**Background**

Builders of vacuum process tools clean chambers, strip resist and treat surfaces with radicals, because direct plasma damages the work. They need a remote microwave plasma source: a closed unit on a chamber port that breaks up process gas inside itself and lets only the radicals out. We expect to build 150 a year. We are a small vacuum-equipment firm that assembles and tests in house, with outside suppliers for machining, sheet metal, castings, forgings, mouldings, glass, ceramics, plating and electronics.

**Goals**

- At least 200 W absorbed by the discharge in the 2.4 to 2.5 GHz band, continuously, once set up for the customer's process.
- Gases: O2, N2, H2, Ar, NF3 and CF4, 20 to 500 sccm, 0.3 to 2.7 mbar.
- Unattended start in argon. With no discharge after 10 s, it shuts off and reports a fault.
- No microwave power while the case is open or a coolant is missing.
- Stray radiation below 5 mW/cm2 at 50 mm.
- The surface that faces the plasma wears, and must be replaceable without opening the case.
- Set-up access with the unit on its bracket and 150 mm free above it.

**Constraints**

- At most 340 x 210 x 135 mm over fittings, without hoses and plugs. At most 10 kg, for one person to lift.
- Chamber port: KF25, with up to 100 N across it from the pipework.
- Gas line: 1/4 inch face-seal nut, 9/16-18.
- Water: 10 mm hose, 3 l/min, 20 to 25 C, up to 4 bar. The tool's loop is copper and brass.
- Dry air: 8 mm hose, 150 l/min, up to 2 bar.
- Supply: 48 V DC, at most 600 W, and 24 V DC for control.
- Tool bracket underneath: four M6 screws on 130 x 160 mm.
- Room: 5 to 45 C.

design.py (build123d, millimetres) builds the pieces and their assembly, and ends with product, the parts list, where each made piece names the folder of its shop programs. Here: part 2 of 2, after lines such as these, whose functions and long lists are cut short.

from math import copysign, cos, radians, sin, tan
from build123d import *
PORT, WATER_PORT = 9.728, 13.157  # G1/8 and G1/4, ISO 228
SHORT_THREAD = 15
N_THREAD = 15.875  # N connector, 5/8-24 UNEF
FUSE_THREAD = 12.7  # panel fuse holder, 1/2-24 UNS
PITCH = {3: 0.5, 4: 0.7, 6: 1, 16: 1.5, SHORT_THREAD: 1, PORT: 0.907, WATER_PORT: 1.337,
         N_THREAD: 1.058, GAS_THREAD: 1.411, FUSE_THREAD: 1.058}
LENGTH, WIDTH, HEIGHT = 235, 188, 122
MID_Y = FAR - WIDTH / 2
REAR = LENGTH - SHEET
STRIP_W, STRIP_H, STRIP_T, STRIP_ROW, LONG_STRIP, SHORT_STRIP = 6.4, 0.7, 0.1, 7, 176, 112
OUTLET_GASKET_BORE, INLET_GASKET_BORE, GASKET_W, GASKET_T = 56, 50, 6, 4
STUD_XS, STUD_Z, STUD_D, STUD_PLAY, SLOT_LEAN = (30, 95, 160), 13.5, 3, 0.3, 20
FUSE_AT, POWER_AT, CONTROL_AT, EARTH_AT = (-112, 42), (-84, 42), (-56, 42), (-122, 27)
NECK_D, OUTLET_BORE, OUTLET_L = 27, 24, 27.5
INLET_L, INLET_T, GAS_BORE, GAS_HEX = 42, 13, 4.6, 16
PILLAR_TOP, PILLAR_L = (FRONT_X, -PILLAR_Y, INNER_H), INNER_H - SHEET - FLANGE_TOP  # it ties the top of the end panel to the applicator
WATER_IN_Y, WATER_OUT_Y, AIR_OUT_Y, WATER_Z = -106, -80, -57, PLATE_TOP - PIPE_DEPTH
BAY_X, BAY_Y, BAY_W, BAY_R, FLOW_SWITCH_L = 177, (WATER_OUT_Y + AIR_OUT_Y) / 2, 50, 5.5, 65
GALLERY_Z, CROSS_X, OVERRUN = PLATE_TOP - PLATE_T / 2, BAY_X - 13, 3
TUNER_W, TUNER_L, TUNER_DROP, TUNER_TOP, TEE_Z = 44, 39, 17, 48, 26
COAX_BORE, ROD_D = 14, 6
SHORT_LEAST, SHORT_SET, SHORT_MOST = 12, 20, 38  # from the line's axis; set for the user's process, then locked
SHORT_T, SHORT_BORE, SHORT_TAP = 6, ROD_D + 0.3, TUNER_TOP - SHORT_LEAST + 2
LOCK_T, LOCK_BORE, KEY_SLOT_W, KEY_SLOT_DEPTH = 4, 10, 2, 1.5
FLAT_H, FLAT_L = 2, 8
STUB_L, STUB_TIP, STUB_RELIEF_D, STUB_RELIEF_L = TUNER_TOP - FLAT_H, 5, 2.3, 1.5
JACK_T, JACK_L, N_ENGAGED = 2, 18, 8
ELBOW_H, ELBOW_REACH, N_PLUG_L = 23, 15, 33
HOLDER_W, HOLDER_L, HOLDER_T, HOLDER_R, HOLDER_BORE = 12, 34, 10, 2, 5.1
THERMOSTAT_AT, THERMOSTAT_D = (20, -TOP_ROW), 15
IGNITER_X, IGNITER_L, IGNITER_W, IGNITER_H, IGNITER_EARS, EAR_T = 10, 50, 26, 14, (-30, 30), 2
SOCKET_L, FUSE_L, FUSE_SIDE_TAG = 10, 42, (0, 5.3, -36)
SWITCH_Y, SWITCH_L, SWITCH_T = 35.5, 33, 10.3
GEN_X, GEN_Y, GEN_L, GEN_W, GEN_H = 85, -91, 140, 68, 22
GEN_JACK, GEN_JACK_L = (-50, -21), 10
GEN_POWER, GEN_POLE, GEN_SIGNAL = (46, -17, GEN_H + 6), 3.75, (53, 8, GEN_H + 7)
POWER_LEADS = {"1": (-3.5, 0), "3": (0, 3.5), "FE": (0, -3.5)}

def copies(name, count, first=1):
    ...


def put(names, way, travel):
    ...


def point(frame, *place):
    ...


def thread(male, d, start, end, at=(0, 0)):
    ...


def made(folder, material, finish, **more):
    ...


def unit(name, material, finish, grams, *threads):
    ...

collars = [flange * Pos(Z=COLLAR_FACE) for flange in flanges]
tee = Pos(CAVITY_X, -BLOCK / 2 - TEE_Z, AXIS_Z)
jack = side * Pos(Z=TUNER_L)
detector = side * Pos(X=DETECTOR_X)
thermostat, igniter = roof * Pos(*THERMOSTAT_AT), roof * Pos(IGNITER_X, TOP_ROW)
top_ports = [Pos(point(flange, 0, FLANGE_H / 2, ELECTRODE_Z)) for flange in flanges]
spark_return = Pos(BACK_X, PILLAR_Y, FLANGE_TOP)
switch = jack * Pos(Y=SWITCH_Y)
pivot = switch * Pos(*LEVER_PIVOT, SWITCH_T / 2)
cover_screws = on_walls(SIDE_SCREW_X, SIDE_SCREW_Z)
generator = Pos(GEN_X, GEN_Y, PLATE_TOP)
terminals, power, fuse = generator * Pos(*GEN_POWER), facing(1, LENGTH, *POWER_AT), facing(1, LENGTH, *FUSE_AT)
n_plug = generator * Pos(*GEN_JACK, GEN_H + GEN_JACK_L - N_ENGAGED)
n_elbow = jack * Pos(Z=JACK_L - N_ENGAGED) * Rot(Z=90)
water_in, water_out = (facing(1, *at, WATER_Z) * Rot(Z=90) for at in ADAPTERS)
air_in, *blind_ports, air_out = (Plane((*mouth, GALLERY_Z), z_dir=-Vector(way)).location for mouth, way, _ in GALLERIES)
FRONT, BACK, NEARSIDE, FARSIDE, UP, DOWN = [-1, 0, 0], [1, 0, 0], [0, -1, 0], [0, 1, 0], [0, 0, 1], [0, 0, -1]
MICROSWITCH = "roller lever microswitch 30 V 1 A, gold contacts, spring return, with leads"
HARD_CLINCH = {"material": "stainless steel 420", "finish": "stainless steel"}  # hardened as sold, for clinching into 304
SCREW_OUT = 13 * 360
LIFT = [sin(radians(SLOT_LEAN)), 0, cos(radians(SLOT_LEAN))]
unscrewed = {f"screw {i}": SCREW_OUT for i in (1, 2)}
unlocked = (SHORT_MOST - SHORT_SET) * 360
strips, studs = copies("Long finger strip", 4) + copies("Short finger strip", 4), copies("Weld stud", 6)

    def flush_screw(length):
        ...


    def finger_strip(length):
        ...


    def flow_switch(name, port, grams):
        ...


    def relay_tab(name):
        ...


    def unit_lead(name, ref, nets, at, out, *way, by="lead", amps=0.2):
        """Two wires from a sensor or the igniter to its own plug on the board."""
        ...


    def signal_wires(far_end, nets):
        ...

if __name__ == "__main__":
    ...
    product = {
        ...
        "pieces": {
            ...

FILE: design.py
            "Tuner body": made("tuner_body", "aluminium 6061-T6", "silver", threads=[
                {"male": False, "d": SHORT_THREAD, "pitch": PITCH[SHORT_THREAD], "from": [0, TUNER_TOP, TEE_Z], "to": [0, TUNER_TOP - SHORT_TAP, TEE_Z]}]),
            "Antenna": made("antenna", "copper", "silver", threads=[
                {"male": False, "d": 3, "pitch": PITCH[3], "from": [0, FLAT_H, TEE_Z], "to": [0, -ROD_D / 2, TEE_Z]}]),
            "Antenna spacer": made("antenna_spacer", "PTFE", "white plastic"),
            "Tuning stub": made("tuning_stub", "brass C360", "silver", threads=[thread(True, 3, -STUB_RELIEF_L, -STUB_TIP)]),
            "Tuning short": made("tuning_short", "brass C360", "silver", threads=[thread(True, SHORT_THREAD, 0, SHORT_T)]),
            "Lock ring": made("lock_ring", "brass C360", "silver", threads=[thread(True, SHORT_THREAD, 0, LOCK_T)]),
            "Detector holder": made("detector_holder", "aluminium 6061-T6", "aluminium"),
            "Control board": made("control_board", "FR4", "green plastic"),
            "Generator": unit("solid-state microwave generator module 2.4-2.5 GHz with isolator and frequency tracking, 48 V 500 W in, 300 W out",
                              "aluminium", "aluminium", 600, thread(True, N_THREAD, GEN_H + GEN_JACK_L, GEN_H + 1, GEN_JACK)),
            "N jack": unit("N jack 50 ohm, four-hole flange, slit spring pin", "brass", "nickel", 30, thread(True, N_THREAD, JACK_L, JACK_L - 11)),
            "N plug": unit("straight N plug 50 ohm for RG-401", "brass", "nickel", 35, thread(False, N_THREAD, 0, N_ENGAGED)),
            "N elbow": unit("right-angle N plug 50 ohm for RG-401", "brass", "nickel", 50, thread(False, N_THREAD, 0, N_ENGAGED)),
            "Contact ring": {**unit("canted-coil contact spring, open ring for a 6 mm rod, silver plated", "beryllium copper", "silver", 0.1), "flexible": True},
            "Power relay": unit("DC power relay with arc magnets, normally open 60 V 30 A, coil 24 V 1.6 W, flange mount", "PBT", "black plastic", 45),
            "Igniter": unit("potted high-voltage igniter module 24 V 3 W in, 3 kV AC out, with leads", "epoxy", "black plastic", 35),
            "Electrode": unit("ignition electrode G1/8, alumina insulator, 10 kV, with seal and side-entry silicone cap",
                              "stainless steel 304", "white ceramic", 15, thread(True, PORT, 0, -8)),
            "Phototransistor": unit("phototransistor 5 mm, 70 V", "epoxy", "clear", 0.3),
            "Cover switch": unit(MICROSWITCH, "PBT", "black plastic", 12),
            "Switch lever": unit(MICROSWITCH, "stainless steel 304", "stainless steel", 1),
            "Thermostat": unit("thermostat 75 C, normally closed, M4 stud, with leads", "aluminium", "black plastic", 6, thread(True, 4, 0, -6)),
            "Water switch": flow_switch("G1/4 for water, closing at 2 l/min", WATER_PORT, 110),
            "Air switch": flow_switch("G1/8 for air, closing at 100 l/min", PORT, 75),
            "Power lamp": {"bought": "LED 3", "finish": "green plastic"},
            "Plasma lamp": {"bought": "LED 3", "finish": "blue plastic"},
            "Power socket": unit("M12 L-coded panel connector 63 V 16 A, with leads", "brass", "nickel", 25, thread(True, 16, 0, -SOCKET_L)),
            "Control socket": unit("M12 8-pin panel connector 30 V 2 A, with leads", "brass", "nickel", 20, thread(True, 16, 0, -SOCKET_L)),
            "Socket nut": unit("lock nut M16x1.5", "brass", "nickel", 3, thread(False, 16, 0, 3)),
            "Fuse holder": unit("panel fuse holder with 6.3x32 ceramic fuse 15 A 125 V DC", "PBT", "black plastic", 15, thread(True, FUSE_THREAD, 0, -12)),
            "Fuse nut": unit("panel nut 1/2-24", "brass", "nickel", 2, thread(False, FUSE_THREAD, 0, 3)),
            "Earth stud": {"bought": "STUD M4x12", **HARD_CLINCH},
            "Earth nut": {"bought": "ISO10511 M4"},
            "Water adapter": unit("solder adapter 10 mm x G1/4 female", "brass", "brass", 16, thread(False, WATER_PORT, 0, -10)),
            "Water fitting": unit("push-in fitting G1/4 for 10 mm hose, with seal", "brass", "nickel", 22, thread(True, WATER_PORT, 0, -6)),
            "Air fitting": unit("push-in fitting G1/8 for 8 mm hose, with seal", "stainless steel 316", "stainless steel", 14, thread(True, PORT, 0, -6)),
            "Port plug": unit("socket pipe plug DIN 906 R1/8, with sealant", "stainless steel 316", "stainless steel", 4, thread(True, PORT, 0, -8)),
            "Tube seal": {"bought": "ORING 25x2.5", "material": "rubber FFKM"},
            "Gland seal": {"bought": "ORING 30x2", "material": "rubber FFKM"},
            "Jacket seal": {"bought": "ORING 30.5x2", "material": "rubber FKM"},
            "Foot seal": {"bought": "ORING 7x1.5", "material": "rubber FKM"},
            "Long finger strip": finger_strip(LONG_STRIP),
            "Short finger strip": finger_strip(SHORT_STRIP),
            **{f"{end} gasket": unit(f"conductive foam EMI ring {d} x {d + 2 * GASKET_W} x {GASKET_T}, self-adhesive", "foam", "dark grey foam", 1)
               for end, d in (("Outlet", OUTLET_GASKET_BORE), ("Inlet", INLET_GASKET_BORE))},
            **{f"{name} screw": {"bought": f"ISO4762 {size}", "material": "stainless steel 304", "finish": "stainless steel"}
               for name, size in dict(Gland="M4x12", Inlet="M4x20", Stack="M4x50", Foot="M4x20", Generator="M4x25", Tuner="M4x45", Connector="M3x8",
                                      Holder="M4x16", Switch="M3x16", Relay="M4x8", Igniter="M4x8", Return="M3x6", Panel="M4x10", Board="M3x6").items()},
            "Standoff": {"bought": "STANDOFF M3x8", **HARD_CLINCH},
            "Clinch nut": {"bought": "CLINCH M3", **HARD_CLINCH},
            "Weld stud": unit("T-stud 3 mm for stud welding, head 5 mm, A2", "stainless steel 304", "stainless steel", 0.3),
            "Pillar": unit("hexagon spacer M3x16, male and female", "brass", "nickel", 3,
                           thread(False, 3, 0, -8), thread(True, 3, -PILLAR_L, -PILLAR_L - 6)),
            "Pillar screw": flush_screw(6),
            "Floor screw": flush_screw(8),
            "Cover screw": flush_screw(6),
        },
        # No made piece moves in use. For service and tuning the cover lifts off, which lets the interlock lever rise.
        "bodies": {"frame": ["Chassis-1"], "cover": ["Cover-1", *studs], "lever": ["Switch lever-1"],
                   "short": ["Tuning short-1", "Contact ring-1"], "lock ring": ["Lock ring-1"],
                   **{f"screw {i}": [f"Cover screw-{i}"] for i in (1, 2)}},
        "joints": [
            {"name": "cover", "type": "slide", "on": "frame", "moves": "cover", "at": [STUD_XS[1], MID_Y, STUD_Z], "axis": LIFT,
             "range": [0, 130], "comes_out": True, "after": unscrewed, "holds_by": "hand"},
            *[{"name": f"screw {i}", "type": "screw", "on": "frame", "moves": f"screw {i}", "at": point(place, 0, 0, 0),
               "axis": list(Plane(place).z_dir), "pitch": PITCH[3], "range": [0, SCREW_OUT], "comes_out": True}
              for i, place in enumerate(cover_screws, 1)],
            {"name": "interlock", "type": "hinge", "on": "frame", "moves": "lever", "at": point(pivot, 0, 0, 0), "axis": FARSIDE, "range": [0, 10]},
            {"name": "lock ring", "type": "screw", "on": "frame", "moves": "lock ring", "at": point(tee, 0, 0, SHORT_SET + SHORT_T), "axis": UP,
             "pitch": PITCH[SHORT_THREAD], "range": [0, unlocked + (LOCK_T + 1) * 360], "comes_out": True},
            {"name": "short", "type": "screw", "on": "frame", "moves": "short", "at": point(tee, 0, 0, SHORT_SET), "axis": UP,
             "pitch": PITCH[SHORT_THREAD], "range": [(SHORT_LEAST - SHORT_SET) * 360, unlocked], "after": {"lock ring": unlocked},
             "holds_by": ["Lock ring-1", "Tuning short-1"]},
        ],
        "stops": [{"joint": "cover", "at": 0, "between": ["Weld stud-1", "Chassis-1"]},
                  {"joint": "lock ring", "at": 0, "between": ["Lock ring-1", "Tuning short-1"]}],
        "followers": [{"joint": "interlock", "between": ["Switch lever-1", "Cover-1"], "toward": 1}],
        "bends": [["Contact ring-1", "Tuning stub-1"], *[[strip, "Cover-1"] for strip in strips]],
        "joins": [
            # Nuts, standoffs and earth stud are clinched: the sheet flows into their undercuts
            *[[name, "Rear panel-1", "press"] for name in [*copies("Clinch nut", 2), *copies("Standoff", 4), "Earth stud-1"]],
            *[[stud, "Cover-1", "weld"] for stud in studs],  # by capacitor discharge, which leaves the outside unmarked
            *[[strip, "Rear panel-1" if i in (1, 6, 7) else "Chassis-1", "glue"] for i, strip in enumerate(strips)],
            ["Outlet gasket-1", "End flange-1", "glue"],
            ["Inlet gasket-1", "Rear panel-1", "glue"],
            *[[adapter, "Water pipe-1", "solder"] for adapter in copies("Water adapter", 2)],
            ["Water pipe-1", "Cold plate-1", "glue"],  # heat-conducting epoxy, struck off level with the plate
            *[[f"Choke ring-{i}", f"Choke plate-{i}", "glue"] for i in range(1, 5)],  # three dabs of silicone
            ["N jack-1", "Antenna-1", "press"],  # the slit pin springs against its reamed hole
            ["Phototransistor-1", "Detector holder-1", "glue"],
            ["Power lamp-1", "Control board-1", "solder"],
            ["Plasma lamp-1", "Control board-1", "solder"],
        ],
        "order": [
            {"group": "tuner", "steps": [
                {"put": ["Tuner body-1"]}, put("N jack-1", NEARSIDE, 10), put(copies("Connector screw", 4), NEARSIDE, 25),
                put("Antenna spacer-1", FARSIDE, 10)]},
            {"group": "short", "steps": [{"put": ["Tuning short-1"]}, put("Contact ring-1", DOWN, 6)]},
            {"group": "detector", "steps": [{"put": ["Detector holder-1"]}, put("Phototransistor-1", NEARSIDE, 12)]},
            {"group": "outlet flange", "steps": [{"put": ["End flange-1"]}, put("Port plug-1", UP, 12), put("Jacket seal-1", BACK, 12)]},
            {"group": "inlet flange", "steps": [{"put": ["End flange-2"]}, put("Jacket seal-2", FRONT, 12)]},
            # The stack screws are tightened with both flanges standing on a surface plate.
            {"group": "applicator", "steps": [
                {"put": ["Cavity-1"]}, put("@tuner", NEARSIDE, 10), put(copies("Tuner screw", 4), NEARSIDE, 60),
                {"put": ["Antenna-1"], "path": [[0, 46, 0], [-80, 0, 0]]},
                put("Tuning stub-1", UP, 60), put("@short", UP, 35), put("Lock ring-1", UP, 30),
                *[put(f"{name}-{i}", way, 15) for i, way in enumerate((FRONT, FRONT, BACK, BACK), 1) for name in ("Choke plate", "Choke ring")],
                put("@outlet flange", FRONT, 15), put(copies("Stack screw", 4), FRONT, 70),
                put("Cooling jacket-1", BACK, 190),
                put("@inlet flange", BACK, 15), put(copies("Stack screw", 4, 5), BACK, 70),
                put("Discharge tube-1", FRONT, 250),
                put("Tube seal-1", FRONT, 15), put("Gland seal-1", FRONT, 10), put("Outlet stub-1", FRONT, 10),
                {"put": ["Gland screw-1", "Gland screw-4"], "path": [[-12.5, 0, 0], [0, -25, 0]]},
                {"put": ["Gland screw-2", "Gland screw-3"], "path": [[-12.5, 0, 0], [0, 25, 0]]},
                put("Tube seal-2", BACK, 15), put("Gland seal-2", BACK, 10), put("Gas inlet-1", BACK, 10), put(copies("Inlet screw", 4), BACK, 50),
                put("Thermostat-1", UP, 25), put("@detector", NEARSIDE, 60), put(copies("Holder screw", 2), NEARSIDE, 70),
                put("Power relay-1", NEARSIDE, 60), put(copies("Relay screw", 2), NEARSIDE, 70),
                put(["Cover switch-1", "Switch lever-1"], NEARSIDE, 20), put(copies("Switch screw", 2), NEARSIDE, 30),
                put("Electrode-1", UP, 50), put("Igniter-1", UP, 25), put(copies("Igniter screw", 2), UP, 30), put("Return screw-1", UP, 30),
                put("Pillar-1", UP, 30), put("Outlet gasket-1", FRONT, 45)]},
            {"group": "pipe", "steps": [{"put": ["Water pipe-1"]}, put(copies("Water adapter", 2), BACK, 70)]},
            {"group": "core", "steps": [
                {"put": ["Cold plate-1"]}, put("@pipe", UP, 25), put("Port plug-2", FRONT, 12), put("Port plug-3", FARSIDE, 12),
                put("Water switch-1", BACK, 70), put("Air switch-1", BACK, 75),
                put(copies("Foot seal", 2), UP, 10), put("@applicator", UP, 60), put(copies("Foot screw", 8), DOWN, 30)]},
            {"group": "board", "steps": [{"put": ["Control board-1"]}, put(["Power lamp-1", "Plasma lamp-1"], BACK, 10)]},
            {"group": "rear", "steps": [
                {"put": ["Rear panel-1"]}, put("Clinch nut-1", FARSIDE, 5), put("Clinch nut-2", NEARSIDE, 5),
                put([*copies("Standoff", 4), "Earth stud-1"], BACK, 15), put("Inlet gasket-1", FRONT, 30),
                put(["Power socket-1", "Control socket-1"], BACK, 15), put(copies("Socket nut", 2), FRONT, 30),
                put("Fuse holder-1", BACK, 60), put("Fuse nut-1", FRONT, 45), put("@board", FRONT, 45), put(copies("Board screw", 4), FRONT, 45)]},
            {"group": "cover", "steps": [{"put": ["Cover-1"]}, put(studs[::2], FARSIDE, 10), put(studs[1::2], NEARSIDE, 10)]},
            {"put": ["Chassis-1"]},
            {"put": ["@core"], "path": [[65, 0, 0], [0, 0, 130]]}, put(copies("Floor screw", 6), DOWN, 12), put("Pillar screw-1", UP, 12),
            put("Generator-1", NEARSIDE, 80), {"put": copies("Generator screw", 6), "path": [[0, 0, 40], [0, -80, 0]]},
            put("@rear", BACK, 70), put(copies("Panel screw", 3), BACK, 40), {"put": ["Earth nut-1"], "path": [[-50, 0, 0], [0, -30, 0]]},
            put([*copies("Water fitting", 2), *copies("Air fitting", 2)], BACK, 35),
            put("N elbow-1", NEARSIDE, 45), put("N plug-1", UP, 80),  # both are on their cable by then
            put(strips[:2], UP, 5), put(strips[2::2], NEARSIDE, 5), put(strips[3::2], FARSIDE, 5),
            put("@cover", LIFT, 135), put("Cover screw-1", NEARSIDE, 12), put("Cover screw-2", FARSIDE, 12),
        ],
        "harnesses": [
            # The arch gives as each plug is drawn home.
            {"name": "Microwave", "after": "N plug-1",
             "ends": {"generator": {"on": "Generator-1", "drawn": "N plug-1", "by": "solder", "at": point(n_plug, 0, 0, N_PLUG_L), "out": UP},
                      "tuner": {"on": "N jack-1", "drawn": "N elbow-1", "by": "solder", "at": point(n_elbow, ELBOW_REACH, 0, ELBOW_H), "out": UP}},
             "runs": [["generator", 120, "tuner"]],
             "cables": [{"kind": "coax RG-401 50 ohm, hand-formable", "d": 6.35, "from": "generator", "to": "tuner"}]},
            # The case is earthed through the socket's FE pin. Both fuse tags are sleeved after soldering.
            {"name": "Power", "after": "Panel screw-1",
             "ends": {"socket": {"on": "Power socket-1", "by": "lead", "at": point(power, 0, 0, -SOCKET_L), "out": FRONT,
                                 "pins": {pin: point(power, *at, -SOCKET_L) for pin, at in POWER_LEADS.items()}},
                      "fuse": {"on": "Fuse holder-1", "by": "solder", "at": point(fuse, 0, 0, -FUSE_L), "out": FRONT},
                      "generator": {"on": "Generator-1", "by": "ferrule", "at": point(terminals, 0, -GEN_POLE, 0), "out": BACK},
                      "earth": {"on": "Earth stud-1", "by": "ring M4", "at": [REAR, *EARTH_AT], "out": FARSIDE, "row": FRONT}},
             "runs": [["socket", 80, "fuse"], ["socket", 100, "generator"], ["socket", 85, "earth"]],
             "wires": [["+48V", "socket.1", "fuse.1", "2.5 mm2 brown", 10.5], ["0V", "socket.3", "generator.1", "2.5 mm2 blue", 10.5],
                       ["PE", "socket.FE", "earth.1", "2.5 mm2 green-yellow"]]},
            {"name": "Fused power", "after": "Panel screw-1",
             "ends": {"fuse": {"on": "Fuse holder-1", "by": "solder", "at": point(fuse, *FUSE_SIDE_TAG), "out": FRONT}, "relay": relay_tab("in")},
             "runs": [["fuse", 70, "relay"]],
             "wires": [["+48V_FUSED", "fuse.1", "relay.1", "2.5 mm2 brown", 10.5]]},
            {"name": "Switched power", "after": "Panel screw-1",
             "ends": {"relay": relay_tab("out"),
                      "generator": {"on": "Generator-1", "by": "ferrule", "at": point(terminals, 0, GEN_POLE, 0), "out": BACK}},
             "runs": [["relay", 42, "generator"]],
             "wires": [["+48V_SWITCHED", "relay.1", "generator.1", "2.5 mm2 brown", 10.5]]},
            {"name": "Relay coil", "after": "Panel screw-1",
             "ends": {"board": {"board": "Control board-1", "ref": "J8"}, "plus": relay_tab("1"), "minus": relay_tab("2")},
             "runs": [["board", 75, "plus"], ["board", 90, "minus"]],
             "wires": [["SAFE", "board.1", "plus.1", "AWG22 red", 0.07], ["POWER_N", "board.2", "minus.1", "AWG22 white", 0.07]]},
            {"name": "Control", "after": "Panel screw-1",
             "ends": {"board": {"board": "Control board-1", "ref": "J1", "fitted_in_place": True},
                      "socket": {"on": "Control socket-1", "by": "lead", "at": [LENGTH - SOCKET_L, *CONTROL_AT], "out": FRONT, "row": NEARSIDE, "pitch": 1.6}},
             "runs": [["socket", 60, "board"]],
             "wires": signal_wires("socket", ("GND", "+24V", "ENABLE", "LIT", "SET", "REFLECTED", "READY", "FAULT"))},
            {"name": "Generator", "after": "Panel screw-1",
             "ends": {"board": {"board": "Control board-1", "ref": "J6"},
                      "generator": {"on": "Generator-1", "by": "JST XH 5", "at": point(generator, *GEN_SIGNAL), "out": UP, "row": NEARSIDE}},
             "runs": [["generator", 120, "board"]],
             "wires": signal_wires("generator", ("REFLECTED", "SET", "RF_RETURN", "RF_ON", "GND"))},
            unit_lead("Cover switch", "J2", ("VCC", "COVER"), point(switch, SWITCH_L / 2, 0, SWITCH_T / 2), BACK, 105),
            unit_lead("Water switch", "J3", ("COVER", "WATER"), [BAY_X + 10, WATER_OUT_Y, WATER_Z + 10], UP, 75),
            unit_lead("Air switch", "J7", ("WATER", "AIR"), [BAY_X + 10, AIR_OUT_Y, GALLERY_Z + 8], UP, 75),
            unit_lead("Thermostat", "J4", ("AIR", "SAFE"), point(thermostat, THERMOSTAT_D / 2, 0, 7), BACK, 98),
            unit_lead("Phototransistor", "J5", ("VCC", "GLOW"), point(detector, 0, 0, HOLDER_T + 5), NEARSIDE, 120, by="solder", amps=0.001),
            unit_lead("Igniter", "J9", ("SAFE", "SPARK_N"), point(igniter, 20, -IGNITER_W / 2, 9), NEARSIDE, 130),
            {"name": "Spark", "after": "Igniter screw-1",
             "ends": {"igniter": {"on": "Igniter-1", "by": "lead", "at": point(igniter, IGNITER_L / 2, -8, 9), "out": BACK},
                      "electrode": {"on": "Electrode-1", "by": "solder", "at": point(top_ports[1], -6, 0, 9), "out": FRONT}},
             "runs": [["igniter", 58, "electrode"]],
             "cables": [{"kind": "silicone high-voltage cable 10 kV", "d": 3, "from": "igniter", "to": "electrode", "amps": 0.01}]},
            {"name": "Spark return", "after": "Igniter screw-1",
             "ends": {"igniter": {"on": "Igniter-1", "by": "lead", "at": point(igniter, IGNITER_L / 2, 8, 9), "out": BACK},
                      "flange": {"on": "End flange-2", "by": "ring M3", "at": point(spark_return, 0, 0, 0), "out": FRONT, "row": UP}},
             "runs": [["igniter", 48, "flange"]],
             "wires": [["SPARK_RETURN", "igniter.1", "flange.1", "AWG22 black", 0.01]]},
        ],
        "show": [{"light": True, "seconds": 3}, {"light": False, "seconds": 0.5}, {"move": unscrewed, "seconds": 1},
                 {"move": {"cover": 130}, "seconds": 2}],
        "spec": {
            "mates": [["Outlet stub-1", "KF25 flange", point(collars[0], 0, 0, OUTLET_L), FRONT],
                      ["Gas inlet-1", "face seal 1/4 male", point(collars[1], 0, 0, INLET_L), BACK],
                      ["N jack-1", "N jack", point(jack, 0, 0, JACK_L), NEARSIDE],
                      ["Water adapter-1", "G1/4"], ["Cold plate-1", "G1/8"], ["Cold plate-1", "M6"]],
            "vacuum": ["Discharge tube-1", "Outlet stub-1", "Gas inlet-1", *copies("End flange", 2)],
            "wetted": ["Discharge tube-1", "Outlet stub-1", "Gas inlet-1", *copies("End flange", 2), *copies("Tube seal", 2), *copies("Gland seal", 2)],
            "meets": ["O2 plasma", "N2", "H2", "Ar", "NF3", "CF4"],
            "mbar": 0.3, "range_c": [5, 45], "volts": 48, "watts": 500,
            "size": [302.5, WIDTH, HEIGHT], "grams": 8600,
            "loads": [{"in": "Water pipe-1", "bar": 4}, {"in": "Cold plate-1", "bar": 4}, {"on": "Outlet stub-1", "newtons": 100, "way": DOWN}],
            "flows": [
                {"of": "process gas", "bar": 1, "in": point(collars[1], 0, 0, INLET_L - 2), "out": point(collars[0], 0, 0, OUTLET_L - 4), "bore": 4.5},
                {"of": "water", "bar": 4, "in": point(water_in, 0, 0, 12), "out": point(water_out, 0, 0, FLOW_SWITCH_L + 12), "bore": 5},
                {"of": "air", "bar": 2, "in": point(air_in, 0, 0, 12), "out": point(air_out, 0, 0, FLOW_SWITCH_L + 12)},
            ],
        },
    }
